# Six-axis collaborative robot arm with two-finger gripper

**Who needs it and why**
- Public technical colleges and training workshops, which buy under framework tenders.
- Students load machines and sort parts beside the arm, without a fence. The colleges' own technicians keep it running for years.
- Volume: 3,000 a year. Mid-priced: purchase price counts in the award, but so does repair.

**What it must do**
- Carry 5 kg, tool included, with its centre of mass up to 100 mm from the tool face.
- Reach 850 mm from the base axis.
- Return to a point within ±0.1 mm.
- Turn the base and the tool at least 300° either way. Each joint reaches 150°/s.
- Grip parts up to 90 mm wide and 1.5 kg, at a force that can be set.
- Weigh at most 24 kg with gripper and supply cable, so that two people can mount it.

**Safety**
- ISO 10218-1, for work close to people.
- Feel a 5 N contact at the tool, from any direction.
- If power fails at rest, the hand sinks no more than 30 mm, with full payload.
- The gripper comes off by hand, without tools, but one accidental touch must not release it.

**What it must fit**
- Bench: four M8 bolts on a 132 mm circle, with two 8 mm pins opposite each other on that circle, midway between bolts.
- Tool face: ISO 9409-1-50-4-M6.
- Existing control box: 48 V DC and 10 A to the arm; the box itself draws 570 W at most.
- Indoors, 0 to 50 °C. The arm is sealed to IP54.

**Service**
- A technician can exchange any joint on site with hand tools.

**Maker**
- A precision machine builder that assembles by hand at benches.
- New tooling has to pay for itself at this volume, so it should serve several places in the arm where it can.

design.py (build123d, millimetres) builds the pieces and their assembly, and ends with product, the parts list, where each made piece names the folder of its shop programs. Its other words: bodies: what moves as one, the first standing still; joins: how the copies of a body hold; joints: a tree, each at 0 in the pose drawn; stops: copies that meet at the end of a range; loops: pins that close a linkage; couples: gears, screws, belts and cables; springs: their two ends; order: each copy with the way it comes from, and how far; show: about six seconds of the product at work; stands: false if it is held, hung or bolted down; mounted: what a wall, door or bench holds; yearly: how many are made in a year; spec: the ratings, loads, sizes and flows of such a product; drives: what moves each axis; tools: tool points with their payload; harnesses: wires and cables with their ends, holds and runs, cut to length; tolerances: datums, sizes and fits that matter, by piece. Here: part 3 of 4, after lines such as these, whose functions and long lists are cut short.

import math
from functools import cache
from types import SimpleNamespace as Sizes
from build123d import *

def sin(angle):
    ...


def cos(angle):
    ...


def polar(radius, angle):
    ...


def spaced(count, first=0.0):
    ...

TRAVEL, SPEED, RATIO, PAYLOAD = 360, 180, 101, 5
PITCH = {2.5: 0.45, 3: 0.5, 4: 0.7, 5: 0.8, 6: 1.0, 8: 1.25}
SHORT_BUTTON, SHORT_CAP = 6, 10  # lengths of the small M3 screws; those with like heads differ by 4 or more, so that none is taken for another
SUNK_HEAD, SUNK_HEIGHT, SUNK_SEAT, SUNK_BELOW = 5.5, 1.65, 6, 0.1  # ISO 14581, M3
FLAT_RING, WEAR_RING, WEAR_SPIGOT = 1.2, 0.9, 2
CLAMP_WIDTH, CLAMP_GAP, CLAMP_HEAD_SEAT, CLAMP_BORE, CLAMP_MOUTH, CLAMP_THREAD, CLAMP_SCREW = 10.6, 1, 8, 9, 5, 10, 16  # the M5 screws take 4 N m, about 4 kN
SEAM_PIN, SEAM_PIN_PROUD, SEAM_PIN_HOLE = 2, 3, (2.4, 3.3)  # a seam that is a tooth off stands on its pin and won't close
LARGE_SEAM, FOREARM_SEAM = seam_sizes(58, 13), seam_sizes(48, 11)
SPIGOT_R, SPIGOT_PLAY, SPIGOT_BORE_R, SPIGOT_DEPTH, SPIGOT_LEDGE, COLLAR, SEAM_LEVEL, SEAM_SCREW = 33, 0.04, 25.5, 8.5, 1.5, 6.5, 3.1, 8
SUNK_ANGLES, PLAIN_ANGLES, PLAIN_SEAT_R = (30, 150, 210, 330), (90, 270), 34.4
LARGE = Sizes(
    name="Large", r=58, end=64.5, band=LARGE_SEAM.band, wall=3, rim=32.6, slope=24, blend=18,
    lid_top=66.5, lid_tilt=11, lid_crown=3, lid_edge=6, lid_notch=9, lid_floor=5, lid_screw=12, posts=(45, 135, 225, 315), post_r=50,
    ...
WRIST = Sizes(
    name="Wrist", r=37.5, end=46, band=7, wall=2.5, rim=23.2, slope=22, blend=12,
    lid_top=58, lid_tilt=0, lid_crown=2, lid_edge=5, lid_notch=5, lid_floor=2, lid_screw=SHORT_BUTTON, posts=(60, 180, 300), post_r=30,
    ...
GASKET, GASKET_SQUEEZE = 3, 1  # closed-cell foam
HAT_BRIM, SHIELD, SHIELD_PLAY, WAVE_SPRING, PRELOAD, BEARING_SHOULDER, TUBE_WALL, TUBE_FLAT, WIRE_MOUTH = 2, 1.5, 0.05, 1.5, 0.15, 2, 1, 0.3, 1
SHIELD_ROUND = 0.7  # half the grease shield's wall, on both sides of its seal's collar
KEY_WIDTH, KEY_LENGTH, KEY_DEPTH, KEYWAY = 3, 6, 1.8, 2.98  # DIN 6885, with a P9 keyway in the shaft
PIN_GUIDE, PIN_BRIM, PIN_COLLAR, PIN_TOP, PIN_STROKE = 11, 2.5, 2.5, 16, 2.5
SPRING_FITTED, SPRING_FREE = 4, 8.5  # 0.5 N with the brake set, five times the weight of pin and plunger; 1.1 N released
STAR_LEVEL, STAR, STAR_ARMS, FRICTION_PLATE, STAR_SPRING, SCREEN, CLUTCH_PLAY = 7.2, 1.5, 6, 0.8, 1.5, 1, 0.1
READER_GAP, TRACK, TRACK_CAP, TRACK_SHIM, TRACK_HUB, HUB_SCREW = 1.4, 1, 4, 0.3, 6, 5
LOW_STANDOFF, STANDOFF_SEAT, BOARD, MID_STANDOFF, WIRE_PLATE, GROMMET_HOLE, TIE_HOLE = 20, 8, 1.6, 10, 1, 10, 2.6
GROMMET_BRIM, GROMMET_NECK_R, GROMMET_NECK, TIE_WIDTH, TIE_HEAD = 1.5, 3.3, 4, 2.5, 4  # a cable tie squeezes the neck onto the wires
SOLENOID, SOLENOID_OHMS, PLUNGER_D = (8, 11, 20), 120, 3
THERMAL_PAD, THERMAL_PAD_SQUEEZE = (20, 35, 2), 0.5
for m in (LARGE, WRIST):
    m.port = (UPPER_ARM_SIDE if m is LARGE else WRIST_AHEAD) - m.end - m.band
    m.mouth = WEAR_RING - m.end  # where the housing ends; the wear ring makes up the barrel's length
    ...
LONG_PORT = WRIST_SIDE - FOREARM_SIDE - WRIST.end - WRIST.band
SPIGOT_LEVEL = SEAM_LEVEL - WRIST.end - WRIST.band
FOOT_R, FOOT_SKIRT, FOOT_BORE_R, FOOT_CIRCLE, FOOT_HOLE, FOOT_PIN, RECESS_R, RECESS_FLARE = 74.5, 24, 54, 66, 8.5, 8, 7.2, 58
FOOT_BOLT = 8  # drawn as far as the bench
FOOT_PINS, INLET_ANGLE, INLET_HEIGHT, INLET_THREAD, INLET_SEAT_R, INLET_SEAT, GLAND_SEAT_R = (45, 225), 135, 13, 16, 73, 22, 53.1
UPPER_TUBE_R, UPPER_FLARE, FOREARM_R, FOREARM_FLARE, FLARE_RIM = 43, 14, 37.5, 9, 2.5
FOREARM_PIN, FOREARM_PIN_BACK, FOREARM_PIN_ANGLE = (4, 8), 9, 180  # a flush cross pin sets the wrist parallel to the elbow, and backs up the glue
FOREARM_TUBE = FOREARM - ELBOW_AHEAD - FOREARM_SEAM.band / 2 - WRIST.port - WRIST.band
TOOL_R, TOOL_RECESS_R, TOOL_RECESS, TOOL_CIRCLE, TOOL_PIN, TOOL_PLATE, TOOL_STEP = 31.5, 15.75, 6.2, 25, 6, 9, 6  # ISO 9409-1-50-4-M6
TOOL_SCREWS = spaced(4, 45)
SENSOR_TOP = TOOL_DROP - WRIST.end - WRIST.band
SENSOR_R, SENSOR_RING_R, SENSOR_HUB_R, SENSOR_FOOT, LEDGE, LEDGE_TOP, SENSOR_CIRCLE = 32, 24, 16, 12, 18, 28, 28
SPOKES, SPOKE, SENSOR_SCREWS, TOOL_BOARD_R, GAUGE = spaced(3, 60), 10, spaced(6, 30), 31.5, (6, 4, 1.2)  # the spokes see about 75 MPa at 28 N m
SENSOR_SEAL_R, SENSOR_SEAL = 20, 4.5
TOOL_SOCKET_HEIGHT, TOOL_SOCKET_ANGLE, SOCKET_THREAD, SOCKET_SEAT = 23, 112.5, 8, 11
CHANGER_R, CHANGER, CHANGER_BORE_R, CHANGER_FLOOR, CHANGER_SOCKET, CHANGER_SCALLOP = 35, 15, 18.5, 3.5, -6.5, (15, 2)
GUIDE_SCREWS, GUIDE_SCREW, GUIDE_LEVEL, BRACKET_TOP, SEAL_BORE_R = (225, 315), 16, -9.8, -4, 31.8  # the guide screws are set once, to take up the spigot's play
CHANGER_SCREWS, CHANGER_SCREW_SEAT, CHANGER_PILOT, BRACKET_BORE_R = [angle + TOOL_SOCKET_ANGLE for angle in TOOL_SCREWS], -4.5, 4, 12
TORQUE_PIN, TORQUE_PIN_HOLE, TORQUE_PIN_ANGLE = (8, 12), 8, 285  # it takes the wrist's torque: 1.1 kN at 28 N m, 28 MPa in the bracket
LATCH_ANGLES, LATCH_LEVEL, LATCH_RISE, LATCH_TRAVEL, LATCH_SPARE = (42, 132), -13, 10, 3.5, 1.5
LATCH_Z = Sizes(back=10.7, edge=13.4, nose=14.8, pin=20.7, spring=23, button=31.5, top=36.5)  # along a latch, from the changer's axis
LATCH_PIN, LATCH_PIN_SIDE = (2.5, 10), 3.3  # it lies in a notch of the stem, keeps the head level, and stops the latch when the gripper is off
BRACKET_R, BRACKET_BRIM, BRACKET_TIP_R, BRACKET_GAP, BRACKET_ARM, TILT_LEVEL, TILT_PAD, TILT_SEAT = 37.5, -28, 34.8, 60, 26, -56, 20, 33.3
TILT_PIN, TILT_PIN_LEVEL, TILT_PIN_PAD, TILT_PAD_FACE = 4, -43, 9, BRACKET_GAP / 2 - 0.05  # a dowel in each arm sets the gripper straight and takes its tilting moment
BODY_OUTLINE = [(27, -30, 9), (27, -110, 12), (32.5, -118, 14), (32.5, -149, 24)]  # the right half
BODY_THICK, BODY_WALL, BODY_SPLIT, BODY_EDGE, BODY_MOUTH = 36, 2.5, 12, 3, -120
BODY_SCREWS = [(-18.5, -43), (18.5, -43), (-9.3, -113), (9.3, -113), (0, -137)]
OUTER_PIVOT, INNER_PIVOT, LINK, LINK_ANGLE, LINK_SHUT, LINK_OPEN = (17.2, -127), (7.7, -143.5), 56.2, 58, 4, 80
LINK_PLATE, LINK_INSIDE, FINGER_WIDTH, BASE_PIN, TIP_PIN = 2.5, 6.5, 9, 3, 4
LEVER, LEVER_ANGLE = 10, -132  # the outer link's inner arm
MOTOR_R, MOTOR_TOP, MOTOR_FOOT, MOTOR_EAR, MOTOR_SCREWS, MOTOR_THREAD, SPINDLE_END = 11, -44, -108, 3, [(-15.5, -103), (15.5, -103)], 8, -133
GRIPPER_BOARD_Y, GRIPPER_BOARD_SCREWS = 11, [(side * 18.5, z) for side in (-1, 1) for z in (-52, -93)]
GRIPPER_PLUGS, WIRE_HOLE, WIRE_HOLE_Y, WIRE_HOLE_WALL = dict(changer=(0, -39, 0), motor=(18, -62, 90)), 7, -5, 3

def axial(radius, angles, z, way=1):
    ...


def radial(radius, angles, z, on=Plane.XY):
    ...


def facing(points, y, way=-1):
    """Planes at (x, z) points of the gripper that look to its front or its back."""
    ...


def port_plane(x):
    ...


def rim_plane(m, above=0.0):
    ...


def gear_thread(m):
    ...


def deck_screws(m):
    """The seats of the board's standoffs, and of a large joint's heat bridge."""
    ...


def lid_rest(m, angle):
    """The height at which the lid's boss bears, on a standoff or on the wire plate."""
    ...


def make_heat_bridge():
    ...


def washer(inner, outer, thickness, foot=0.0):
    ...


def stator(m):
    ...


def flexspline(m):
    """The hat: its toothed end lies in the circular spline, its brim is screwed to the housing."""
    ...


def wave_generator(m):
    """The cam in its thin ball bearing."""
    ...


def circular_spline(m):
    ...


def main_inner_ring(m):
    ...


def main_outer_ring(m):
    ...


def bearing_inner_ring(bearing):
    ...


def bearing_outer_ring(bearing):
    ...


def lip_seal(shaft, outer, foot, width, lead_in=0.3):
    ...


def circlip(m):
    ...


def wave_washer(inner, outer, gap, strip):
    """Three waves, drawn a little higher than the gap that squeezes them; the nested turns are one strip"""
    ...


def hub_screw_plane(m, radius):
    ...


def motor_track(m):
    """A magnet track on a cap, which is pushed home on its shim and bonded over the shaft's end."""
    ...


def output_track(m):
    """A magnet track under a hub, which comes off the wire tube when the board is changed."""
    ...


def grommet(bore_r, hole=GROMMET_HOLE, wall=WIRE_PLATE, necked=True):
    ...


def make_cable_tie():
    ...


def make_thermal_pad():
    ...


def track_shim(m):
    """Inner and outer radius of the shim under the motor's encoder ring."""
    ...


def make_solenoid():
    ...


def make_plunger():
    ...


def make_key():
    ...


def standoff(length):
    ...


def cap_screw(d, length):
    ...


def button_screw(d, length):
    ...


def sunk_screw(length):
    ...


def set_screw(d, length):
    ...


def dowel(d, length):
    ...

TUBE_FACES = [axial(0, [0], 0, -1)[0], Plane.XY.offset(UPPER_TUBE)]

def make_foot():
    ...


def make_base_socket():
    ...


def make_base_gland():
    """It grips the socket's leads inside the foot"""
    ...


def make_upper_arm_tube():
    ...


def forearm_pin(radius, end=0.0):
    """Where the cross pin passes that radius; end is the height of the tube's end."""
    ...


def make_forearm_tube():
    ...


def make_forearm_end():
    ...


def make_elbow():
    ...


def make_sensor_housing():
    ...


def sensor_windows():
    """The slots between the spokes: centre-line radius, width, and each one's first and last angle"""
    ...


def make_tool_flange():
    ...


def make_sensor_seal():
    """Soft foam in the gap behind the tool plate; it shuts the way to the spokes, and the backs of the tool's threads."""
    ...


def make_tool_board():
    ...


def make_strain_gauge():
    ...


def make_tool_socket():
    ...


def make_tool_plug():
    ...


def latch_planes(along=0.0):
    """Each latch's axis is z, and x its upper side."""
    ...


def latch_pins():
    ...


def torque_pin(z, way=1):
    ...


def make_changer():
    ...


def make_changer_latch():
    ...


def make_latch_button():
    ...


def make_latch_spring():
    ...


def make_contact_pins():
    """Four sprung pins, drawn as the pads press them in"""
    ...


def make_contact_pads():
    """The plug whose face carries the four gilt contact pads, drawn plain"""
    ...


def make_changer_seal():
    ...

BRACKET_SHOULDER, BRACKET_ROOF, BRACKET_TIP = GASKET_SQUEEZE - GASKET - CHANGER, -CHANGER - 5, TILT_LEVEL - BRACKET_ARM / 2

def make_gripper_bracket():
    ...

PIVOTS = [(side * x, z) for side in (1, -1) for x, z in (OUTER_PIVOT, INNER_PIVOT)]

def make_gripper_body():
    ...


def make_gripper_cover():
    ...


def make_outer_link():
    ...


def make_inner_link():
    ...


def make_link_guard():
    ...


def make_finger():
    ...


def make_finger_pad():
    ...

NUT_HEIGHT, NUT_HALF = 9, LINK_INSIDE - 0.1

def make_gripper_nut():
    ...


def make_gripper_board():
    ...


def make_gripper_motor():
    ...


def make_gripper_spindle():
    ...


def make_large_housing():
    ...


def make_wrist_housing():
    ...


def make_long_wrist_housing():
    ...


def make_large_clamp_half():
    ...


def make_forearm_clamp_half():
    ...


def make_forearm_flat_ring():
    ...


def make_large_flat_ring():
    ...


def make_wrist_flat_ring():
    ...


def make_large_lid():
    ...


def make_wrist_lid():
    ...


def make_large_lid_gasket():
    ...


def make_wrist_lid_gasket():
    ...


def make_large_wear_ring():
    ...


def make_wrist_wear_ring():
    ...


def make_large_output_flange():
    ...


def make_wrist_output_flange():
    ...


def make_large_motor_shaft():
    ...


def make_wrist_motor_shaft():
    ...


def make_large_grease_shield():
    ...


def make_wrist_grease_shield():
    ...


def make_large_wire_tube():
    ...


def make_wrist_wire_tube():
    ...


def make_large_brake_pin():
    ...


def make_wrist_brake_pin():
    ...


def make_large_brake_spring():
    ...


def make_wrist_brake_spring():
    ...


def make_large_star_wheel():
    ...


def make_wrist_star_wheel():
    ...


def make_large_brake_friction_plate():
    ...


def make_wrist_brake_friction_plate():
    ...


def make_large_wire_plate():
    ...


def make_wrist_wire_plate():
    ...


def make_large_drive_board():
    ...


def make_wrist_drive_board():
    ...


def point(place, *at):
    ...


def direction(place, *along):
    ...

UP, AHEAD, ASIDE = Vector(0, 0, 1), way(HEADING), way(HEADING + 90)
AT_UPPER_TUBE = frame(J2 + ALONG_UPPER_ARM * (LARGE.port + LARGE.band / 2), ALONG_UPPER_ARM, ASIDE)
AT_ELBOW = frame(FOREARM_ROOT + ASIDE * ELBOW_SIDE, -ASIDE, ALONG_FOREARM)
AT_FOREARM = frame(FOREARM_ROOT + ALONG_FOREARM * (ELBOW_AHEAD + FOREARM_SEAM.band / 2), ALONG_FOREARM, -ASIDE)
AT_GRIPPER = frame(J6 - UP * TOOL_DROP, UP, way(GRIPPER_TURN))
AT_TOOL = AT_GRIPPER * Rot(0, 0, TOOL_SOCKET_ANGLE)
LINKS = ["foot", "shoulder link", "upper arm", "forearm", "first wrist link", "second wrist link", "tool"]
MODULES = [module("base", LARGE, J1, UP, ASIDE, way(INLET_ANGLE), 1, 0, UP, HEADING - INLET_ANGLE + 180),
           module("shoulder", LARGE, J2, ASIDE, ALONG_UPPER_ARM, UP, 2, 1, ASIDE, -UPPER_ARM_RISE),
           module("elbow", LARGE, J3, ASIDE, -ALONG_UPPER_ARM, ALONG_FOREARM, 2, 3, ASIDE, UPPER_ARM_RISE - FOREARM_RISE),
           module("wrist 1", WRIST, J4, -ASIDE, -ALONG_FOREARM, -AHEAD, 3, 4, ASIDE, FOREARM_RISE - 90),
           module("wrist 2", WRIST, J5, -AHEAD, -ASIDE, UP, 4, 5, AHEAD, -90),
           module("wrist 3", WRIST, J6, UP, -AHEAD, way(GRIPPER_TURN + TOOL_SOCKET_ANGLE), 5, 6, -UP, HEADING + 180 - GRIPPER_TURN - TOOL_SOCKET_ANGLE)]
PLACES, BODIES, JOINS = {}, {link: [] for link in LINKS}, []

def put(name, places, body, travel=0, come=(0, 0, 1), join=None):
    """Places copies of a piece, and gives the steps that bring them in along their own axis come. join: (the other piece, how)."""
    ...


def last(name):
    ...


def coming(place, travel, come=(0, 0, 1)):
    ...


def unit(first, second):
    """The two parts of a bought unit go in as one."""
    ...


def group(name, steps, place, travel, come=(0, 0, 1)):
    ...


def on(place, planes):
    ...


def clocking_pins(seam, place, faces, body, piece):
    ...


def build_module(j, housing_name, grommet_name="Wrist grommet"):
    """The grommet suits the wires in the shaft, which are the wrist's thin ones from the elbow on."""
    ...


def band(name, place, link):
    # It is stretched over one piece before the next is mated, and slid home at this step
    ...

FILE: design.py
def clamp_seam(size, seam, place, link):
    """Two clamp halves, their screws, and the flat ring that is stretched over them."""
    sides = [place * Rot(0, 0, turn) for turn in (0, 180)]
    return [*put(f"{size} clamp half", sides, LINKS[link], 70, (0, 1, 0)),
            *put("Clamp screw", [on(side, facing([(seam.screw, 0)], CLAMP_HEAD_SEAT, 1))[0] for side in sides], LINKS[link], 50),
            *band(f"{size} flat ring", place, link)]


def screw_seam(shoulder, link):
    return [*put("Countersunk seam screw", on(shoulder, radial(WRIST.r - FLAT_RING - SUNK_BELOW, SUNK_ANGLES, SEAM_LEVEL)), LINKS[link], 12),
            *put("Plain seam screw", on(shoulder, radial(PLAIN_SEAT_R, PLAIN_ANGLES, SEAM_LEVEL)), LINKS[link], 12),
            *band("Wrist flat ring", shoulder * Pos(0, 0, WRIST.band / 2), link)]


def tie_wires(j):
    steps = put("Cable tie", j.at * Pos(0, 0, j.m.neck), LINKS[j.housing])
    JOINS.append([last("Cable tie"), j.has["grommet"], "tie"])
    return [steps[0] | {"in_place": "tied"}]


def close_lid(j):
    m, fixed = j.m, LINKS[j.housing]
    return [*put(f"{m.name} lid gasket", j.at * rim_plane(m, -GASKET_SQUEEZE / 2).location, fixed, 70, (sin(m.slope), 0, cos(m.slope))),
            *put(f"{m.name} lid", j.at, fixed, 70),
            *put(f"{m.name} lid screw", [j.at * Pos(*polar(m.post_r, a), lid_rest(m, a) + m.lid_floor) for a in m.posts], fixed, 30)]


AT_TOOL_SOCKET = on(AT_TOOL, radial(WRIST.r - 0.5, [0], TOOL_SOCKET_HEIGHT))[0] * Rot(0, 0, 180)
AT_CHANGER_SOCKET = on(AT_GRIPPER, radial(CHANGER_R - 0.5, [180], CHANGER_SOCKET))[0]
LATCHES = dict(zip(("right changer latch", "left changer latch"), on(AT_GRIPPER, latch_planes())))
AT_GLAND = (-radial(GLAND_SEAT_R, [INLET_ANGLE], INLET_HEIGHT)[0]).location


def build_sensor():
    return [*put("Tool flange", AT_TOOL, "tool"),
            *band("Sensor seal", AT_TOOL * Pos(0, 0, (TOOL_PLATE + SENSOR_FOOT - SENSOR_SEAL) / 2), 6),
            *put("Strain gauge", on(AT_TOOL, axial(sensor_windows()[0], SPOKES, LEDGE)), "tool", 10, join=("Tool flange", "glue")),
            *put("Sensor housing", AT_TOOL, "tool", 30),
            *put("Sensor screw", on(AT_TOOL, axial(SENSOR_CIRCLE, SENSOR_SCREWS, LEDGE_TOP - 5)), "tool", 50),
            *put("Tool socket", AT_TOOL_SOCKET, "tool", 20),
            *put("Tool board", AT_TOOL * Pos(0, 0, LEDGE_TOP), "tool", 40),
            *put("Tool board screw", on(AT_TOOL, axial(SENSOR_CIRCLE, SPOKES, LEDGE_TOP + BOARD)), "tool", 40)]


def nut_level(angle):
    return OUTER_PIVOT[1] - LEVER * cos(angle + LEVER_ANGLE)


def gripper_plane(side, at, angle=90):
    """x runs along a link that stands at this angle from the gripper's axis; z points to the front for the right finger."""
    return AT_GRIPPER * Rot(0, 0, 0 if side == "right" else 180) * facing([at], 0)[0].location * Rot(0, 0, angle - 90)


FINGERS = {side: Sizes(outer=gripper_plane(side, OUTER_PIVOT, LINK_ANGLE), inner=gripper_plane(side, INNER_PIVOT, LINK_ANGLE),
                       tip=gripper_plane(side, (INNER_PIVOT[0] + LINK * sin(LINK_ANGLE), INNER_PIVOT[1] - LINK * cos(LINK_ANGLE)))) for side in ("right", "left")}
LINK_OUTSIDE = LINK_INSIDE + LINK_PLATE


def build_finger(side):
    f, outer, inner, tip = FINGERS[side], side + " outer link", side + " inner link", side + " finger"
    back, front = Pos(0, 0, -LINK_OUTSIDE), Pos(0, 0, LINK_INSIDE)
    steps = [*put("Outer link", f.outer * back, outer, -20),
             *put("Lever pin", f.outer * back * Pos(*polar(LEVER, LEVER_ANGLE)), outer, 30, join=("Outer link", "press")),
             *group(side + " finger", [*put("Finger", f.tip * Pos(0, 0, -FINGER_WIDTH / 2), tip),
                                       *put("Link guard", f.inner, inner, -70, (1, 0, 0)),
                                       *put("Inner link", f.inner * back, inner, -20),
                                       *put("Finger pin", f.inner * back * Pos(LINK, 0), inner, 30, join=("Inner link", "press")),
                                       *put("Inner link", f.inner * front, inner, 20, join=("Finger pin", "press")),
                                       *put("Finger pad", f.tip, tip, -40, (0, 1, 0), ("Finger", "glue"))], f.outer, 30),
             *put("Finger pin", f.outer * back * Pos(LINK, 0), outer, 30, join=("Outer link", "press")),
             *put("Outer link", f.outer * front, outer, 20, join=("Finger pin", "press"))]
    JOINS.append([last("Lever pin"), last("Outer link"), "press"])
    return steps


def build_latch(name, at):
    way_in = [direction(at, 0, 0, CHANGER_BORE_R - 1 - LATCH_Z.top), [0, 0, -CHANGER]]
    return [put("Changer latch", at, name)[0] | {"path": way_in},
            *put("Latch spring", at * Pos(0, 0, LATCH_Z.spring), "tool", 20),
            *put("Latch button", at, name, 20, join=("Changer latch", "press"))]


def build_changer():
    return [*put("Changer", AT_GRIPPER, "tool"),
            *put("Changer pin", AT_TOOL * Pos(TOOL_CIRCLE, 0, -6), "tool", 20, join=("Changer", "press")),
            *(step for name, at in LATCHES.items() for step in build_latch(name, at)),
            *put("Latch pin", on(AT_GRIPPER, [mouth.offset(-LATCH_PIN[1] - 0.2) for mouth in latch_pins()]), "tool", 20, join=("Changer", "press")),
            *put("Changer guide screw", on(AT_GRIPPER, radial(CHANGER_BORE_R + GUIDE_SCREW, GUIDE_SCREWS, GUIDE_LEVEL)), "tool", 25),
            *put("Contact pins", AT_GRIPPER, "tool", -20, join=("Changer", "glue")),
            *put("Tool socket", AT_CHANGER_SOCKET, "tool", 20)]


def build_gripper():
    front = gripper_plane("right", (0, 0))
    return [*put("Gripper body", AT_GRIPPER, "gripper"),
            *put("Gripper grommet", AT_GRIPPER * Pos(0, WIRE_HOLE_Y, BODY_OUTLINE[0][1] - WIRE_HOLE_WALL), "gripper", 10, join=("Gripper body", "snap")),
            *put("Pivot pin", on(AT_GRIPPER, facing(PIVOTS, 14)), "gripper", 40, join=("Gripper body", "press")),
            *put("Gripper board", front * Pos(0, 0, -GRIPPER_BOARD_Y), "gripper", 40),
            *put("Gripper board screw", on(AT_GRIPPER, facing(GRIPPER_BOARD_SCREWS, GRIPPER_BOARD_Y - BOARD)), "gripper", 40),
            *group("bracket", [*put("Gripper bracket", AT_GRIPPER, "gripper"), *put("Contact pads", AT_GRIPPER, "gripper", 30, join=("Gripper bracket", "glue")),
                               *put("Torque pin", on(AT_GRIPPER, torque_pin(BRACKET_ROOF)), "gripper", 20, join=("Gripper bracket", "press")),
                               *put("Changer seal", AT_GRIPPER * Pos(0, 0, BRACKET_SHOULDER - GASKET_SQUEEZE / 2), "gripper", 20, join=("Gripper bracket", "glue"))], AT_GRIPPER, 60),
            *put("Tilt pin", on(AT_GRIPPER, radial(TILT_PAD_FACE - 5, (0, 180), TILT_PIN_LEVEL)), "gripper", 20, join=("Gripper bracket", "press")),
            *put("Tilt screw", on(AT_GRIPPER, radial(TILT_SEAT, (0, 180), TILT_LEVEL)), "gripper", 20),  # the bracket is pinned straight and has no other settings
            *group("gripper drive", [*unit(put("Gripper motor", AT_GRIPPER, "gripper"), put("Gripper lead screw", AT_GRIPPER, "gripper screw")),
                                     *put("Gripper nut", gripper_plane("right", (0, nut_level(LINK_ANGLE))), "gripper nut", -20, (0, 1, 0)),
                                     *build_finger("right"), *build_finger("left")], front, 40),
            *put("Gripper motor screw", on(AT_GRIPPER, facing(MOTOR_SCREWS, 0)), "gripper", 40),
            *put("Gripper cover", AT_GRIPPER, "gripper", -30, (0, 1, 0)),
            *put("Gripper cover screw", on(AT_GRIPPER, facing(BODY_SCREWS, 1.5 - BODY_THICK / 2)), "gripper", 20)]

def build_arm():
    base, shoulder, elbow, wrist_1, wrist_2, wrist_3 = MODULES
    output, port = Pos(0, 0, -LARGE.end - LARGE.band / 2), port_plane(LARGE.port + LARGE.band / 2).location
    return [*put("Foot", Location(), "foot"),
            *put("Foot bolt", on(Location(), axial(FOOT_CIRCLE, spaced(4), FOOT_SKIRT)), "foot", 80),
            *put("Base socket", on(Location(), radial(INLET_SEAT_R, [INLET_ANGLE], INLET_HEIGHT)), "foot", 30),
            *put("Base gland", AT_GLAND, "foot", 20),
            *group("base module", build_module(base, "Large housing", "Large grommet"), base.at, 40),
            *clamp_seam("Large", LARGE_SEAM, base.out * output, 0),
            *group("shoulder module", build_module(shoulder, "Large housing", "Large grommet"), shoulder.at, 40),
            *clamp_seam("Large", LARGE_SEAM, shoulder.out * output, 1),
            *group("upper arm tube", [*put("Upper arm tube", AT_UPPER_TUBE, "upper arm"), *clocking_pins(LARGE_SEAM, AT_UPPER_TUBE, TUBE_FACES, "upper arm", "Upper arm tube")], AT_UPPER_TUBE, 40),
            *clamp_seam("Large", LARGE_SEAM, shoulder.at * port, 2),
            *group("elbow module", build_module(elbow, "Large housing"), AT_UPPER_TUBE, 40),
            *clamp_seam("Large", LARGE_SEAM, elbow.at * port, 2),
            *put("Elbow", AT_ELBOW, "forearm", 40),
            *clamp_seam("Large", LARGE_SEAM, elbow.out * output, 3),
            *group("forearm", [*put("Forearm tube", AT_FOREARM, "forearm"), *clocking_pins(FOREARM_SEAM, AT_FOREARM, TUBE_FACES[:1], "forearm", "Forearm tube"),
                               *put("Forearm end", AT_FOREARM * Pos(0, 0, FOREARM_TUBE), "forearm", 40, join=("Forearm tube", "glue")),
                               *put("Forearm pin", on(AT_FOREARM, forearm_pin(FOREARM_R - FOREARM_PIN[1], FOREARM_TUBE)), "forearm", 20, join=("Forearm tube", "press"))], AT_FOREARM, 40),
            *clamp_seam("Forearm", FOREARM_SEAM, AT_FOREARM, 3),
            *group("wrist 1 module", build_module(wrist_1, "Wrist housing"), AT_FOREARM, 40),
            *screw_seam(wrist_1.at * port_plane(WRIST.port).location, 3),
            *group("wrist 2 module", build_module(wrist_2, "Long wrist housing"), wrist_1.at, -40),
            *screw_seam(wrist_2.at * port_plane(LONG_PORT).location, 4),
            *group("wrist 3 module", build_module(wrist_3, "Wrist housing"), wrist_2.at, -40),
            *screw_seam(wrist_3.at * port_plane(WRIST.port).location, 5),
            *group("force sensor", build_sensor(), AT_TOOL, -40),
            *screw_seam(AT_TOOL * Pos(0, 0, SENSOR_TOP), 6),
            *group("changer", build_changer(), AT_GRIPPER, -30),
            *put("Changer screw", on(AT_GRIPPER, axial(TOOL_CIRCLE, CHANGER_SCREWS, CHANGER_SCREW_SEAT, -1)), "tool", 30),
            {"group": "gripper", "steps": build_gripper()},
            {"put": ["@gripper"], "aside": {copy: direction(at, 0, 0, -LATCH_TRAVEL) for name, at in LATCHES.items() for copy in BODIES[name]}} | coming(AT_GRIPPER, -30),
            *put("Flange plug", AT_TOOL_SOCKET, "tool", 20),
            *put("Changer plug", AT_CHANGER_SOCKET, "tool", 20),
            *(step for j in MODULES for step in tie_wires(j) + close_lid(j))]


ORDER = build_arm()


def copies(name, piece):
    return [place * piece for place in PLACES[name]]


if __name__ == "__main__":
    assembly = Compound(children=[
        *copies("Foot", make_foot()),  # Foot
        *copies("Large housing", make_large_housing()),  # Large housing
        *copies("Wrist housing", make_wrist_housing()),  # Wrist housing
        *copies("Long wrist housing", make_long_wrist_housing()),  # Long wrist housing
        *copies("Upper arm tube", make_upper_arm_tube()),  # Upper arm tube
        *copies("Elbow", make_elbow()),  # Elbow
        *copies("Forearm tube", make_forearm_tube()),  # Forearm tube
        *copies("Forearm end", make_forearm_end()),  # Forearm end
        *copies("Large clamp half", make_large_clamp_half()),  # Large clamp half
        *copies("Forearm clamp half", make_forearm_clamp_half()),  # Forearm clamp half
        *copies("Forearm flat ring", make_forearm_flat_ring()),  # Forearm flat ring
        *copies("Large flat ring", make_large_flat_ring()),  # Large flat ring
        *copies("Large lid", make_large_lid()),  # Large lid
        *copies("Large lid gasket", make_large_lid_gasket()),  # Large lid gasket
        *copies("Large wear ring", make_large_wear_ring()),  # Large wear ring
        *copies("Large output flange", make_large_output_flange()),  # Large output flange
        *copies("Large motor shaft", make_large_motor_shaft()),  # Large motor shaft
        *copies("Large grease shield", make_large_grease_shield()),  # Large grease shield
        *copies("Large wire tube", make_large_wire_tube()),  # Large wire tube
        *copies("Large star wheel", make_large_star_wheel()),  # Large star wheel
        *copies("Large wire plate", make_large_wire_plate()),  # Large wire plate
        *copies("Large drive board", make_large_drive_board()),  # Large drive board
        *copies("Large stator", stator(LARGE)),  # Large stator
        *copies("Large rotor", washer(LARGE.rotor_seat, LARGE.rotor_r, LARGE.stack)),  # Large rotor
        *copies("Large flexspline", flexspline(LARGE)),  # Large flexspline
        *copies("Large wave generator", wave_generator(LARGE)),  # Large wave generator
        *copies("Large circular spline", circular_spline(LARGE)),  # Large circular spline
        *copies("Large main bearing inner ring", main_inner_ring(LARGE)),  # Large main bearing inner ring
        *copies("Large main bearing outer ring", main_outer_ring(LARGE)),  # Large main bearing outer ring
        *copies("Large shaft bearing inner ring", bearing_inner_ring(LARGE.bearing)),  # Large shaft bearing inner ring
        *copies("Large shaft bearing outer ring", bearing_outer_ring(LARGE.bearing)),  # Large shaft bearing outer ring
        *copies("Large bearing wave spring", wave_washer(LARGE.inner_ring + 0.4, LARGE.bearing_r - 0.2, WAVE_SPRING, LARGE.bearing_spring[0])),  # Large bearing wave spring
        *copies("Large tube bearing inner ring", bearing_inner_ring(LARGE.tube_bearing)),  # Large tube bearing inner ring
        *copies("Large tube bearing outer ring", bearing_outer_ring(LARGE.tube_bearing)),  # Large tube bearing outer ring
        *copies("Large tube seal", lip_seal(LARGE.tube_r, LARGE.tube_seal[0], 0, LARGE.tube_seal[1])),  # Large tube seal
        *copies("Large brake pin", make_large_brake_pin()),  # Large brake pin
        *copies("Large brake spring", make_large_brake_spring()),  # Large brake spring
        *copies("Large shaft seal", lip_seal(*LARGE.shaft_seal[:2], LARGE.seat - LARGE.shaft_seal[2], LARGE.shaft_seal[2], SHIELD_ROUND)),  # Large shaft seal
        *copies("Large output seal", lip_seal(LARGE.land_r, LARGE.gear_r, WEAR_SPIGOT - LARGE.end, LARGE.seal_width)),  # Large output seal
        *copies("Large circlip", circlip(LARGE)),  # Large circlip
        *copies("Large brake friction plate", make_large_brake_friction_plate()),  # Large brake friction plate
        *copies("Large brake wave washer", wave_washer(LARGE.journal + 0.15, LARGE.clutch_r, STAR_SPRING, LARGE.clutch[0])),  # Large brake wave washer
        *copies("Large magnetic shield washer", washer(LARGE.journal, LARGE.clutch_r, SCREEN)),  # Large magnetic shield washer
        *copies("Large encoder shim", washer(*track_shim(LARGE), TRACK_SHIM)),  # Large encoder shim
        *copies("Large motor encoder ring", motor_track(LARGE)),  # Large motor encoder ring
        *copies("Large output encoder ring", output_track(LARGE)),  # Large output encoder ring
        *copies("Large grommet", grommet(LARGE.grommet)),  # Large grommet
        *copies("Large gear screw", cap_screw(*LARGE.gear_screw)),  # Large gear screw
        *copies("Large flange screw", cap_screw(3, LARGE.flange_screw)),  # Large flange screw
        *copies("Large lid screw", button_screw(3, LARGE.lid_screw)),  # Large lid screw
        *copies("Wrist flat ring", make_wrist_flat_ring()),  # Wrist flat ring
        *copies("Wrist lid", make_wrist_lid()),  # Wrist lid
        *copies("Wrist lid gasket", make_wrist_lid_gasket()),  # Wrist lid gasket
        *copies("Wrist wear ring", make_wrist_wear_ring()),  # Wrist wear ring
        *copies("Wrist output flange", make_wrist_output_flange()),  # Wrist output flange
        *copies("Wrist motor shaft", make_wrist_motor_shaft()),  # Wrist motor shaft
        *copies("Wrist grease shield", make_wrist_grease_shield()),  # Wrist grease shield
        *copies("Wrist wire tube", make_wrist_wire_tube()),  # Wrist wire tube
        *copies("Wrist star wheel", make_wrist_star_wheel()),  # Wrist star wheel
        *copies("Wrist wire plate", make_wrist_wire_plate()),  # Wrist wire plate
        *copies("Wrist drive board", make_wrist_drive_board()),  # Wrist drive board
        *copies("Wrist stator", stator(WRIST)),  # Wrist stator
        *copies("Wrist rotor", washer(WRIST.rotor_seat, WRIST.rotor_r, WRIST.stack)),  # Wrist rotor
        *copies("Wrist flexspline", flexspline(WRIST)),  # Wrist flexspline
        *copies("Wrist wave generator", wave_generator(WRIST)),  # Wrist wave generator
        *copies("Wrist circular spline", circular_spline(WRIST)),  # Wrist circular spline
        *copies("Wrist main bearing inner ring", main_inner_ring(WRIST)),  # Wrist main bearing inner ring
        *copies("Wrist main bearing outer ring", main_outer_ring(WRIST)),  # Wrist main bearing outer ring
        *copies("Wrist shaft bearing inner ring", bearing_inner_ring(WRIST.bearing)),  # Wrist shaft bearing inner ring
        *copies("Wrist shaft bearing outer ring", bearing_outer_ring(WRIST.bearing)),  # Wrist shaft bearing outer ring
        *copies("Wrist bearing wave spring", wave_washer(WRIST.inner_ring + 0.4, WRIST.bearing_r - 0.2, WAVE_SPRING, WRIST.bearing_spring[0])),  # Wrist bearing wave spring
        *copies("Wrist tube bearing inner ring", bearing_inner_ring(WRIST.tube_bearing)),  # Wrist tube bearing inner ring
        *copies("Wrist tube bearing outer ring", bearing_outer_ring(WRIST.tube_bearing)),  # Wrist tube bearing outer ring
        *copies("Wrist tube seal", lip_seal(WRIST.tube_r, WRIST.tube_seal[0], 0, WRIST.tube_seal[1])),  # Wrist tube seal
        *copies("Wrist brake pin", make_wrist_brake_pin()),  # Wrist brake pin
        *copies("Wrist brake spring", make_wrist_brake_spring()),  # Wrist brake spring
        *copies("Wrist shaft seal", lip_seal(*WRIST.shaft_seal[:2], WRIST.seat - WRIST.shaft_seal[2], WRIST.shaft_seal[2], SHIELD_ROUND)),  # Wrist shaft seal
        *copies("Wrist output seal", lip_seal(WRIST.land_r, WRIST.gear_r, WEAR_SPIGOT - WRIST.end, WRIST.seal_width)),  # Wrist output seal
        *copies("Wrist circlip", circlip(WRIST)),  # Wrist circlip
        *copies("Wrist brake friction plate", make_wrist_brake_friction_plate()),  # Wrist brake friction plate
        *copies("Wrist brake wave washer", wave_washer(WRIST.journal + 0.15, WRIST.clutch_r, STAR_SPRING, WRIST.clutch[0])),  # Wrist brake wave washer
        *copies("Wrist magnetic shield washer", washer(WRIST.journal, WRIST.clutch_r, SCREEN)),  # Wrist magnetic shield washer
        *copies("Wrist encoder shim", washer(*track_shim(WRIST), TRACK_SHIM)),  # Wrist encoder shim
        *copies("Wrist motor encoder ring", motor_track(WRIST)),  # Wrist motor encoder ring
        *copies("Wrist output encoder ring", output_track(WRIST)),  # Wrist output encoder ring
        *copies("Wrist grommet", grommet(WRIST.grommet)),  # Wrist grommet
        *copies("Wrist gear screw", cap_screw(*WRIST.gear_screw)),  # Wrist gear screw
        *copies("Wrist flange screw", cap_screw(3, WRIST.flange_screw)),  # Wrist flange screw
        *copies("Wrist lid screw", button_screw(3, WRIST.lid_screw)),  # Wrist lid screw
        *copies("Sensor housing", make_sensor_housing()),  # Sensor housing
        *copies("Tool flange", make_tool_flange()),  # Tool flange
        *copies("Sensor seal", make_sensor_seal()),  # Sensor seal
        *copies("Tool board", make_tool_board()),  # Tool board
        *copies("Strain gauge", make_strain_gauge()),  # Strain gauge
        *copies("Tool socket", make_tool_socket()),  # Tool socket
        *copies("Base socket", make_base_socket()),  # Base socket
        *copies("Base gland", make_base_gland()),  # Base gland
        *copies("Changer", make_changer()),  # Changer
        *copies("Changer latch", make_changer_latch()),  # Changer latch
        *copies("Latch button", make_latch_button()),  # Latch button
        *copies("Latch spring", make_latch_spring()),  # Latch spring
        *copies("Contact pins", make_contact_pins()),  # Contact pins
        *copies("Contact pads", make_contact_pads()),  # Contact pads
        *copies("Changer seal", make_changer_seal()),  # Changer seal
        *copies("Gripper bracket", make_gripper_bracket()),  # Gripper bracket
        *copies("Gripper body", make_gripper_body()),  # Gripper body
        *copies("Gripper grommet", grommet(2, WIRE_HOLE, WIRE_HOLE_WALL, False)),  # Gripper grommet
        *copies("Gripper cover", make_gripper_cover()),  # Gripper cover
        *copies("Gripper board", make_gripper_board()),  # Gripper board
        *copies("Gripper motor", make_gripper_motor()),  # Gripper motor
        *copies("Gripper nut", make_gripper_nut()),  # Gripper nut
        *copies("Outer link", make_outer_link()),  # Outer link
        *copies("Inner link", make_inner_link()),  # Inner link
        *copies("Link guard", make_link_guard()),  # Link guard
        *copies("Finger", make_finger()),  # Finger
        *copies("Finger pad", make_finger_pad()),  # Finger pad
        *copies("Gripper lead screw", make_gripper_spindle()),  # Gripper lead screw
        *copies("Brake solenoid", make_solenoid()),  # Brake solenoid
        *copies("Brake solenoid plunger", make_plunger()),  # Brake solenoid plunger
        *copies("Heat bridge", make_heat_bridge()),  # Heat bridge
        *copies("Heat bridge screw", cap_screw(3, SHORT_CAP)),  # Heat bridge screw
        *copies("Thermal pad", make_thermal_pad()),  # Thermal pad
        *copies("Cable tie", make_cable_tie()),  # Cable tie
        *copies("Cam key", make_key()),  # Cam key
        *copies("Board standoff", standoff(LOW_STANDOFF)),  # Board standoff
        *copies("Plate standoff", standoff(MID_STANDOFF)),  # Plate standoff
        *copies("Lid standoff", standoff(LARGE.top_standoff)),  # Lid standoff
        *copies("Flange plug", make_tool_plug()),  # Flange plug
        *copies("Changer plug", make_tool_plug()),  # Changer plug
        *copies("Clamp screw", cap_screw(5, CLAMP_SCREW)),  # Clamp screw
        *copies("Countersunk seam screw", sunk_screw(SEAM_SCREW)),  # Countersunk seam screw
        *copies("Plain seam screw", button_screw(3, SHORT_BUTTON)),  # Plain seam screw
        *copies("Encoder set screw", set_screw(3, HUB_SCREW)),  # Encoder set screw
        *copies("Sensor screw", cap_screw(3, SHORT_CAP)),  # Sensor screw
        *copies("Tool board screw", button_screw(3, SHORT_BUTTON)),  # Tool board screw
        *copies("Changer screw", cap_screw(6, 12)),  # Changer screw
        *copies("Changer guide screw", set_screw(4, GUIDE_SCREW)),  # Changer guide screw
        *copies("Seam pin", dowel(SEAM_PIN, 2 * SEAM_PIN_PROUD)),  # Seam pin
        *copies("Tilt pin", dowel(TILT_PIN, 12)),  # Tilt pin
        *copies("Changer pin", dowel(TOOL_PIN, 12)),  # Changer pin
        *copies("Torque pin", dowel(*TORQUE_PIN)),  # Torque pin
        *copies("Latch pin", dowel(*LATCH_PIN)),  # Latch pin
        *copies("Forearm pin", dowel(*FOREARM_PIN)),  # Forearm pin
        *copies("Foot bolt", button_screw(FOOT_BOLT, FOOT_SKIRT)),  # Foot bolt
        *copies("Tilt screw", button_screw(5, 10)),  # Tilt screw
        *copies("Gripper cover screw", button_screw(2.5, 10)),  # Gripper cover screw
        *copies("Gripper board screw", button_screw(2.5, 5)),  # Gripper board screw
        *copies("Gripper motor screw", cap_screw(3, SHORT_CAP)),  # Gripper motor screw
        *copies("Pivot pin", dowel(BASE_PIN, 28)),  # Pivot pin
        *copies("Lever pin", dowel(BASE_PIN, 2 * LINK_OUTSIDE)),  # Lever pin
        *copies("Finger pin", dowel(TIP_PIN, 2 * LINK_OUTSIDE)),  # Finger pin
    ])


# ================================================================ what is made and what is bought
GREY, BLUE, BRIGHT, BLACK = "#8e897e paint", "#a3c2e6 plastic", "aluminium", "black rubber"
LOCKED = "precoated with thread lock"
BAR, HARD_BAR, DIE_CAST = "aluminium 6061-T6", "aluminium 7075-T6", "aluminium A380"


def thread(mouth, d, depth, male=False, pitch=None):
    return {"male": male, "d": d, "pitch": pitch or PITCH[d], "from": point(mouth.location, 0, 0, 0), "to": point(mouth.location, 0, 0, -depth)}


def threads(mouths, d, depth, pitch=None):
    return [thread(mouth, d, depth, pitch=pitch) for mouth in mouths]


def made(name, material, finish, **more):
    return {name: {"folder": name.lower().replace(" ", "_"), "material": material, "finish": finish, **more}}


def bought(name, what, material, grams, finish="steel", **more):
    return {name: {"bought": what, "material": material, "grams": grams, "finish": finish, **more}}


def housing_threads(m):
    return threads(axial(m.gear_circle, m.gear_screws, m.seat, -1), m.gear_screw[0], gear_thread(m)) + threads(deck_screws(m), 3, m.deck_thread)


def spigot_threads(z):
    return threads(radial(SPIGOT_R, SUNK_ANGLES + PLAIN_ANGLES, z), 3, 7)


def wave_spring(where, spring, fitted):
    _, free, newtons = spring
    return f"nested wave spring for a {where}, {free} high when free, {newtons} N at {fitted}"


def module_pieces(m, motor, gear, bearing, tube_bearing, grams):
    n, steel, shaft = m.name, "alloy steel 42CrMo4", f"{2 * m.journal:g}"
    main = f"crossed roller bearing {2 * m.main_bore:g} x {2 * m.gear_r} x {m.main_width}"
    # Poles so fine have next to no field 4 mm off, where the other encoder's reader lies
    track = f"absolute magnetic encoder ring, {2 * m.track_r:g} mm, axial nonius tracks of 32 and 31 pole pairs"
    return {
        **made(f"{n} housing", DIE_CAST, GREY, threads=housing_threads(m)),
        **made(f"{n} lid", "PC-ABS", BLUE),
        **made(f"{n} lid gasket", "foam", BLACK),
        **made(f"{n} flat ring", "rubber NBR", BLACK),
        **made(f"{n} wear ring", "acetal (POM)", "light grey plastic"),
        **made(f"{n} output flange", HARD_BAR, BRIGHT, threads=spigot_threads(SPIGOT_LEVEL) * (m is WRIST)),
        **made(f"{n} motor shaft", steel, "steel"),
        **made(f"{n} grease shield", "PA6-GF30", "black plastic"),
        **made(f"{n} wire tube", "stainless steel 304", "steel"),
        **made(f"{n} brake pin", steel, "steel"),
        **made(f"{n} brake spring", "spring steel", "steel"),
        **made(f"{n} star wheel", "steel C45", "blackened steel"),
        **made(f"{n} brake friction plate", "phosphor bronze", "bronze"),
        **made(f"{n} wire plate", "aluminium 5052-H32", BRIGHT),
        **made(f"{n} drive board", "FR4", "green plastic"),
        **bought(f"{n} stator", motor, "electrical steel M270-35A", grams.stator, "copper"),
        **bought(f"{n} rotor", motor, steel, grams.rotor, "blackened steel"),
        **bought(f"{n} flexspline", gear, steel, grams.hat),
        **bought(f"{n} wave generator", gear, "bearing steel 100Cr6", grams.cam),
        **bought(f"{n} circular spline", gear, "ductile iron", grams.spline),
        **bought(f"{n} main bearing inner ring", main, "bearing steel 100Cr6", grams.inner, threads=threads(axial(m.flange_circle, m.flange_screws, m.main_foot, -1), 3, 9)),
        **bought(f"{n} main bearing outer ring", main, "bearing steel 100Cr6", grams.outer),
        f"{n} shaft bearing inner ring": {"bought": bearing},
        f"{n} shaft bearing outer ring": {"bought": bearing},
        **bought(f"{n} tube bearing inner ring", tube_bearing, "bearing steel 100Cr6", grams.tube_ring),
        **bought(f"{n} tube bearing outer ring", tube_bearing, "bearing steel 100Cr6", grams.tube_ring),
        **bought(f"{n} tube seal", f"rotary lip seal {2 * m.tube_r:g} x {2 * m.tube_seal[0]:g} x {m.tube_seal[1]}", "rubber NBR", 0.6, BLACK),
        **bought(f"{n} bearing wave spring", wave_spring(f"{2 * m.bearing_r:g} mm bore", m.bearing_spring, WAVE_SPRING), "spring steel", grams.spring, flexible=True),
        **bought(f"{n} shaft seal", f"rotary lip seal {2 * m.shaft_seal[0]} x {2 * m.shaft_seal[1]} x {m.shaft_seal[2]}", "rubber NBR", grams.seal // 4, BLACK),
        **bought(f"{n} output seal", f"rotary lip seal {2 * m.land_r} x {2 * m.gear_r} x {m.seal_width}", "rubber NBR", grams.seal, BLACK),
        **bought(f"{n} circlip", f"circlip DIN 471 {shaft} x {m.circlip[1]:g}", "spring steel", 1.5, "blackened steel", flexible=True),
        **bought(f"{n} encoder shim", "shim ring %g x %g x %g" % (*(2 * r for r in track_shim(m)), TRACK_SHIM), "steel DC01", 0.44 if m is LARGE else 0.19),
        **bought(f"{n} brake wave washer", wave_spring(f"{shaft} mm shaft", m.clutch, STAR_SPRING), "spring steel", grams.clutch, flexible=True),
        **bought(f"{n} magnetic shield washer", f"shim ring {shaft} x {2 * m.clutch_r} x {SCREEN}", "steel DC01", 2 * grams.shim),
        **bought(f"{n} motor encoder ring", track + ", on a steel cap", "stainless steel 430", grams.track, "blackened steel"),
        **bought(f"{n} output encoder ring", track + ", on a steel hub", "stainless steel 430", 2 * grams.track,
                 threads=threads(hub_screw_plane(m, m.tube_r + HUB_SCREW), 3, HUB_SCREW)),
        **bought(f"{n} grommet", f"sleeve grommet, bore {2 * m.grommet:g}, for a {GROMMET_HOLE} mm hole", "rubber", 0.6, BLACK),
        f"{n} gear screw": {"bought": "ISO4762 M%dx%d %s" % (*m.gear_screw, LOCKED)},
        f"{n} flange screw": {"bought": f"ISO4762 M3x{m.flange_screw} {LOCKED}"},
        f"{n} lid screw": {"bought": f"ISO7380 M3x{m.lid_screw} with a seal under the head and a locking patch", "finish": "steel"}}


def standoff_piece(name, length):
    return bought(name, f"hexagon standoff M3 x {length}, male and female, with a nylon locking patch", "brass", 0.17 * length, threads=[thread(Plane.XY, 3, 6, True), thread(Plane.XY.offset(length), 3, 8)])


SOLENOID_NAME = f"push solenoid for board mounting, {SOLENOID_OHMS} ohm, {PIN_STROKE} mm stroke, 1.3 N on a 50 ms pulse of 48 V, holds on 0.5 W"
GRIPPER_DRIVE = f"{2 * MOTOR_R} mm planetary gear motor 24 V 20 W, 35:1, 360 rpm unloaded, 0.4 N m, with encoder, thrust bearing and M6 lead screw"
SOCKET_THREADS = [thread(Plane.XY, SOCKET_THREAD, 5, True, 0.5), thread(Plane.XY.offset(8), SOCKET_THREAD, 5, True, 1)]
PLUG_THREADS = [thread(Plane.XY.offset(8), SOCKET_THREAD, 4, pitch=1)]
PIECES = {
    **module_pieces(LARGE, "frameless brushless motor 76 x 26, 48 V, 1.8 N m, 3100 rpm", f"hollow strain wave gear set, high-torque series, size 25, ratio {RATIO}", "BEARING 6805 2RZ, sealed",
                    "sealed thin-section ball bearing 6702, 15 x 21 x 4",
                    Sizes(stator=610, rotor=170, hat=115, cam=190, spline=215, inner=350, outer=390, seal=32, track=9, spring=2.3, clutch=4.7, shim=3, tube_ring=1.7)),
    **module_pieces(WRIST, "frameless brushless motor 50 x 12, 48 V, 0.35 N m, 3100 rpm", f"hollow strain wave gear set, high-torque series, size 14, ratio {RATIO}", "BEARING 6803 2RZ, sealed",
                    "sealed thin-section ball bearing 6700, 10 x 15 x 4",
                    Sizes(stator=150, rotor=35, hat=38, cam=38, spline=50, inner=110, outer=145, seal=12, track=6, spring=0.7, clutch=1, shim=0.9, tube_ring=1)),
    **made("Foot", BAR, BRIGHT, threads=threads(radial(INLET_SEAT_R, [INLET_ANGLE], INLET_HEIGHT), INLET_THREAD, 18, 1.5)),
    **made("Long wrist housing", DIE_CAST, GREY, threads=housing_threads(WRIST)),
    **made("Upper arm tube", BAR, BRIGHT),
    **made("Elbow", "aluminium A356", GREY),
    **made("Forearm tube", BAR, BRIGHT),
    **made("Forearm end", BAR, BRIGHT, threads=spigot_threads(WRIST.band - SEAM_LEVEL)),
    **made("Large clamp half", HARD_BAR, BRIGHT, threads=threads(facing([(-LARGE_SEAM.screw, 0)], CLAMP_GAP / 2), 5, CLAMP_THREAD)),
    **made("Forearm clamp half", HARD_BAR, BRIGHT, threads=threads(facing([(-FOREARM_SEAM.screw, 0)], CLAMP_GAP / 2), 5, CLAMP_THREAD)),
    **made("Forearm flat ring", "rubber NBR", BLACK),
    **made("Heat bridge", "aluminium 6063-T6", BRIGHT),
    **made("Sensor housing", BAR, BRIGHT, threads=threads(axial(SENSOR_CIRCLE, SPOKES, LEDGE_TOP), 3, 10) + threads(radial(WRIST.r, [0], TOOL_SOCKET_HEIGHT), SOCKET_THREAD, 13, 0.5)),
    **made("Tool flange", HARD_BAR, BRIGHT, threads=threads(axial(TOOL_CIRCLE, TOOL_SCREWS, 0, -1), 6, TOOL_PLATE) + threads(axial(SENSOR_CIRCLE, SENSOR_SCREWS, LEDGE), 3, LEDGE - SENSOR_FOOT)),
    **made("Sensor seal", "foam", BLACK),
    **made("Tool board", "FR4", "green plastic"),
    **made("Changer", BAR, BRIGHT, threads=threads(radial(CHANGER_R, GUIDE_SCREWS, GUIDE_LEVEL), 4, 16.5) + threads(radial(CHANGER_R, [180], CHANGER_SOCKET), SOCKET_THREAD, 6.5, 0.5)),
    **made("Changer latch", "stainless steel 420", "steel"),
    **made("Latch button", BAR, BRIGHT),
    **made("Latch spring", "spring steel", "steel"),
    **made("Changer seal", "foam", "#2f86b8 rubber"),
    **made("Gripper bracket", DIE_CAST, BRIGHT),
    **made("Gripper body", DIE_CAST, BRIGHT, threads=threads(facing(BODY_SCREWS, -BODY_SPLIT), 2.5, 7) + threads(facing(MOTOR_SCREWS, MOTOR_EAR), 3, MOTOR_THREAD)
           + threads(facing(GRIPPER_BOARD_SCREWS, GRIPPER_BOARD_Y), 2.5, 4.2) + threads(radial(TILT_PAD_FACE, (0, 180), TILT_LEVEL), 5, 6)),
    **made("Gripper cover", DIE_CAST, BRIGHT),
    **made("Gripper board", "FR4", "green plastic"),
    **made("Gripper nut", "sintered bronze", "bronze", threads=threads(facing([(0, 0)], NUT_HEIGHT, 1), 6, NUT_HEIGHT)),
    **made("Outer link", BAR, BRIGHT),
    **made("Inner link", BAR, BRIGHT),
    **made("Link guard", "acetal (POM)", "black plastic"),
    **made("Finger", "sintered steel", "blackened steel"),
    **made("Finger pad", "rubber EPDM", BLACK),
    **bought("Brake solenoid", SOLENOID_NAME, "steel", 11),
    **bought("Brake solenoid plunger", SOLENOID_NAME, "steel", 2),
    **bought("Thermal pad", "thermal gap pad %g x %g x %g, 3 W/mK, insulating, one side adhesive" % THERMAL_PAD, "silicone", 4, "light grey rubber"),
    **bought("Cable tie", f"cable tie {TIE_WIDTH} x 100, heat stabilised", "PA6", 0.2, "black plastic", flexible=True),
    **bought("Gripper motor", GRIPPER_DRIVE, "steel", 135),
    **bought("Gripper lead screw", GRIPPER_DRIVE, "stainless steel 304", 8, threads=[thread(Plane.XY.offset(MOTOR_FOOT - 0.5), 6, MOTOR_FOOT - 0.5 - SPINDLE_END, True)]),
    **bought("Gripper grommet", f"grommet, bore 4, for a {WIRE_HOLE} mm hole", "rubber", 0.3, BLACK),
    **bought("Strain gauge", "silicon strain gauge rosette, gauge factor 140, two matched full bridges of 1000 ohm, potted, with leads", "PET", 0.1, "#c8842a plastic"),
    **bought("Base socket", "M17 panel socket, 4 pins, 60 V 14 A, thread M16 x 1.5", "brass", 24, threads=[thread(Plane.XY, INLET_THREAD, 10, True, 1.5)]),
    "Base gland": {"bought": "GLAND M16"},
    **bought("Contact pins", "round spring contact block, 4 pins, 30 V 2 A, with solder cups", "PBT-GF30", 2, "black plastic"),
    **bought("Contact pads", "round contact target, 4 rings, 30 V 2 A, with leads", "PBT-GF30", 2, "black plastic"),
    **bought("Tool socket", "M8 panel socket, 8 pins, 30 V 1.5 A, with leads", "brass", 4, "brass", threads=SOCKET_THREADS),
    **bought("Flange plug", "M8 angled plug, 8 pins, female", "TPU", 6, "black plastic", threads=PLUG_THREADS),
    **bought("Changer plug", "M8 angled plug, 8 pins, female", "TPU", 6, "#7fb0dc plastic", threads=PLUG_THREADS),
    **bought("Cam key", f"parallel key DIN 6885 A {KEY_WIDTH} x {KEY_WIDTH} x {KEY_LENGTH}", "steel C45", 0.4),
    **bought("Countersunk seam screw", f"countersunk screw ISO 14581 M3 x {SEAM_SCREW}, thread lock", "steel", 0.5, threads=[thread(Plane.XY.offset(-1.5), 3, SEAM_SCREW - 1.5, True)]),
    **standoff_piece("Board standoff", LOW_STANDOFF),
    **standoff_piece("Plate standoff", MID_STANDOFF),
    **standoff_piece("Lid standoff", LARGE.top_standoff),
    **{name: {"bought": f"{what} {LOCKED}"} for name, what in {
        "Clamp screw": f"ISO4762 M5x{CLAMP_SCREW}", "Changer screw": "ISO4762 M6x12", "Encoder set screw": f"ISO4026 M3x{HUB_SCREW}", "Gripper board screw": "ISO7380 M2.5x5",
        **dict.fromkeys(("Plain seam screw", "Tool board screw"), f"ISO7380 M3x{SHORT_BUTTON}"),
        **dict.fromkeys(("Sensor screw", "Heat bridge screw", "Gripper motor screw"), f"ISO4762 M3x{SHORT_CAP}")}.items()},
    **{name: {"bought": f"{what} {LOCKED}", "finish": "steel"} for name, what in {
        "Changer guide screw": f"ISO4026 M4x{GUIDE_SCREW} with a nylon tip,", "Tilt screw": "ISO7380 M5x10", "Gripper cover screw": "ISO7380 M2.5x10"}.items()},
    **{name: {"bought": "ISO2338 " + size} for name, size in {
        "Changer pin": "6x12", "Seam pin": "2x6", "Tilt pin": "4x12", "Pivot pin": "3x28", "Lever pin": "3x18", "Finger pin": "4x18",
        "Torque pin": "%dx%d" % TORQUE_PIN, "Latch pin": "%gx%d" % LATCH_PIN, "Forearm pin": "%dx%d" % FOREARM_PIN}.items()},
    **bought("Foot bolt", f"M{FOOT_BOLT} button head screw, class 10.9, its length to suit the bench", "steel", 13,
             threads=[{"male": True, "d": FOOT_BOLT, "pitch": PITCH[FOOT_BOLT], "from": [0, 0, 0], "to": [0, 0, -FOOT_SKIRT]}])}
FOOT_BOLTS = [f"Foot bolt-{k + 1}" for k in range(len(PLACES["Foot bolt"]))]


# ================================================================ motion
def hinge(name, carrier, mover, place, axis=None, **more):
    return {"name": name, "type": "hinge", "on": carrier, "moves": mover, "at": point(place, 0, 0, 0), "axis": list(axis) if axis else direction(place, 0, 0, 1), **more}


# The controller keeps the joints' summed power within the supply's, so full torque and full speed don't come together.
# Peak torque and range are the controller's limits, and it is the program that keeps the links from meeting.
JOINTS, COUPLES, DRIVES, STOPS, SPRINGS, LOOPS = [], [], [], [], [], []

for number, j in enumerate(MODULES):
    fixed, pin, solenoid = LINKS[j.housing], j.name + " brake pin", [j.has["Brake solenoid plunger"], j.has["Brake solenoid"]]
    JOINTS += [hinge(j.name, LINKS[number], LINKS[number + 1], j.at * Pos(0, 0, j.m.main_foot + j.m.main_width / 2), j.axis, range=[-TRAVEL - j.angle, TRAVEL - j.angle]),
               hinge(j.name + " rotor", fixed, j.name + " rotor", j.at, j.axis),
               hinge(j.name + " slip clutch", j.name + " rotor", j.name + " star wheel", j.at * Pos(0, 0, j.m.star + STAR / 2), holds_by=[j.has["brake friction plate"], j.has["star wheel"]]),
               hinge(j.name + " brake", fixed, pin, j.pin, type="slide", range=[0, PIN_STROKE], holds_by=solenoid)]
    COUPLES.append({"follows": j.name + " rotor", "drive": j.name, "ratio": RATIO * (j.output - j.housing), "between": [j.has["wave generator"], j.has["circular spline"]], "unit": True})
    DRIVES.append({"joint": j.name, "by": [j.has["stator"], j.has["rotor"]], "rated": j.m.rated, "peak": j.m.peak, "speed": SPEED, "brake": True})
    STOPS += [{"joint": j.name + " brake", "at": end, "between": solenoid} for end in (0, PIN_STROKE)]
    SPRINGS.append({"copy": j.has["brake spring"], "from": [fixed, point(j.pin, 0, 0, 0)], "to": [pin, point(j.pin, 0, 0, SPRING_FITTED)]})

NUT_OPEN, NUT_SHUT = (round(nut_level(angle) - nut_level(LINK_ANGLE), 2) for angle in (LINK_OPEN, LINK_SHUT))
for k, (name, at) in enumerate(LATCHES.items(), 1):
    JOINTS.append(hinge(name, "tool", name, at * Pos(0, 0, LATCH_Z.spring), direction(at, 0, 0, -1), type="slide", range=[0, LATCH_TRAVEL]))
    STOPS += [{"joint": name, "at": 0, "between": [f"Changer latch-{k}", "Gripper bracket-1"]}, {"joint": name, "at": LATCH_TRAVEL, "between": [f"Latch button-{k}", "Changer-1"]}]
    SPRINGS.append({"copy": f"Latch spring-{k}", "from": ["tool", point(at, 0, 0, LATCH_Z.spring)], "to": [name, point(at, 0, 0, LATCH_Z.button)]})
JOINTS += [hinge("tool change", "tool", "gripper", AT_GRIPPER * Pos(0, 0, GUIDE_LEVEL), -UP, type="slide", range=[0, CHANGER], comes_out=True,
                 after=dict.fromkeys(LATCHES, LATCH_TRAVEL), holds_by=["Changer latch-1", "Gripper bracket-1"]),
           hinge("grip", "gripper", "gripper nut", AT_GRIPPER * Pos(0, 0, nut_level(LINK_ANGLE)), type="slide", range=[NUT_OPEN, NUT_SHUT]),
           hinge("gripper screw", "gripper", "gripper screw", AT_GRIPPER * Pos(0, 0, MOTOR_FOOT))]
STOPS.append({"joint": "tool change", "at": 0, "between": ["Gripper bracket-1", "Changer-1"]})
COUPLES.append({"follows": "gripper screw", "drive": "grip", "ratio": -360 / PITCH[6], "between": ["Gripper lead screw-1", "Gripper nut-1"]})
DRIVES.append({"joint": "grip", "by": ["Gripper motor-1", "Gripper lead screw-1"], "rated": 600, "peak": 700, "speed": 6})  # 40 N at the pads on the narrowest work, set by the motor's current; the screw locks itself
for side, f in FINGERS.items():
    JOINTS += [hinge(side + " outer link", "gripper", side + " outer link", f.outer), hinge(side + " inner link", "gripper", side + " inner link", f.inner),
               hinge(side + " finger", side + " outer link", side + " finger", f.outer * Pos(LINK, 0))]
    LOOPS += [{"between": [side + " finger", side + " inner link"], "at": point(f.tip, 0, 0, 0), "axis": direction(f.tip, 0, 0, 1)},
              {"between": ["gripper nut", side + " outer link"], "type": "slot", "at": point(f.outer, *polar(LEVER, LEVER_ANGLE), 0),
               "axis": direction(f.tip, 0, 0, 1), "along": direction(f.tip, 1, 0, 0)}]

# ================================================================ wiring
# Rails: 48 V from the control box, which limits it to 10 A, through the base socket; as far as the elbow on AWG16 wires and 10 A plugs.
#   The wrist hangs on the elbow board's 3 A fuse, on AWG22 and AWG24 wires and 3 A plugs; the tool board has a 1 A fuse.
#   Each drive board makes 12 V, 0.3 A for its gates, and 5 V, 0.3 A and from that 3.3 V for its logic; the tool board makes 24 V, 0.6 A (1 A at most) for the tool.
# Stop: at the stop button the control box slows the arm under power, into its own brake resistor; the brakes are then set and the rail is cut.
#   On each drive board either of two processors stops the joint alone: one by the gates, the other by cutting their 12 V; each has its own switch in series with the brake's coil.
# Motors: each hangs on the three half bridges of its own drive board, by its own leads; the gripper's on the gripper board's H bridge.
#   At 0.18 N m/A a large motor takes 9.8 A rms at rated torque and 12.3 A at peak, on AWG16 leads and a 15 A plug.
# Brakes and encoders: the solenoid and both readers sit on the drive board, with no cable. The solenoids pull in one after another, on 0.4 A from the 48 V rail.
# Force sensor: three gauge leads, each with two full bridges, to the tool board's converter. Gripper: through the changer's spring contacts.
# Bus: an RS-485 pair from board to board; its two wires are twisted together, and drawn side by side
# Through each joint the wires lie loose, untwisted at the joint's zero, and are gripped on both sides, so that no plug takes their twist.
def socket(board, ref, **more):
    return {"board": board, "ref": ref, **more}


def lead(copy, place, at, out, row, pitch):
    return {"on": copy, "by": "lead", "at": point(place, *at), "out": direction(place, *out), "row": direction(place, *row), "pitch": pitch}


def shaft_side(j, name, power=("J2", "shaft_power", 0)):
    """The plugs of the wires that go down the hollow shaft, up to the grommet; and the way on to the output's face. power: its socket, its place."""
    m, top, (ref, place, further) = j.m, j.m.plate + (14 if j.m is LARGE else 12), power
    hold = {"by": j.has["grommet"], "at": point(j.at, 0, 0, m.neck), "along": direction(j.at, 0, 0, 1)}
    tails = [[f"{name} {kind}", length, point(j.at, *(0.6 * v for v in m.plugs[plug][:2]), top), name]
             for kind, plug, length in (("power", place, m.shaft_tails[0] + further), ("bus", "shaft_bus", m.shaft_tails[1]))]
    return Sizes(ends={f"{name} power": socket(j.has["drive board"], ref, fitted_in_place=True), f"{name} bus": socket(j.has["drive board"], "J4", fitted_in_place=True)},
                 holds={name: hold}, tails=tails,
                 way=[point(j.at, 0, 0, 0), point(j.at, 0, 0, m.nose)], pins=[f"{name} {pin}" for pin in ("power.1", "power.2", "bus.1", "bus.2")])


def port_side(j, name):
    """The plugs of the wires that go through the side port, up to their tie on the wire plate; and the way out through the window."""
    m, top, x = j.m, j.m.plate + (15 if j.m is LARGE else 8), j.m.tie
    hold = {"tie": j.has["wire plate"], "at": point(j.at, x, 0, m.plate + WIRE_PLATE + m.tie_gap), "along": direction(j.at, 1, 0, 0)}
    tails = [[f"{name} {kind}", length, point(j.at, x - 3, m.plugs["port_" + kind][1], top), name] for kind, length in zip(("power", "bus"), m.port_tails)]
    return Sizes(ends={f"{name} power": socket(j.has["drive board"], "J1"), f"{name} bus": socket(j.has["drive board"], "J3")}, holds={name: hold}, tails=tails,
                 way=[point(j.at, m.board_r - 5, 0, m.board), point(j.at, m.r, 0, m.window[0] - 3)], pins=[f"{name} {pin}" for pin in ("power.1", "power.2", "bus.1", "bus.2")])


def one_plug(end, name, hold, tail, way):
    """A single plug, its tail up to the hold, and the way on from there."""
    return Sizes(ends={name + " plug": end}, holds={name: hold}, tails=[[name + " plug", *tail, name]], way=way, pins=[f"{name} plug.{pin}" for pin in (1, 2, 3, 4)])


def joint_set(name, near, between, far, length, gauge, amps, rail="+48V", **cover):
    """48 V and the bus from one board to the next."""
    cores = [(rail, f"AWG{gauge} PTFE flex red", amps), ("GND", f"AWG{gauge} PTFE flex black", amps), ("BUS_A", "AWG28 PTFE flex white", 0.05), ("BUS_B", "AWG28 PTFE flex grey", 0.05)]
    return {"name": name, "after": "Changer plug-1", "ends": near.ends | far.ends, "holds": near.holds | far.holds,
            "runs": [*near.tails, {"via": ["in", length, *near.way, *between, *far.way[::-1], "out"], **cover}, *far.tails],
            "wires": [[net, start, end, size, load] for (net, size, load), start, end in zip(cores, near.pins, far.pins)]}


def pigtail(name, after, unit_end, length, points, board_end, size, cores):
    """The leads that a unit comes with. cores: net, colour, amps."""
    return {"name": name, "after": after, "ends": {"unit": unit_end, "board": board_end}, "runs": [["unit", length, *points, "board"]],
            "wires": [[net, f"unit.{pin}", f"board.{pin}", f"{size} {colour}", amps] for pin, (net, colour, amps) in enumerate(cores, 1)]}
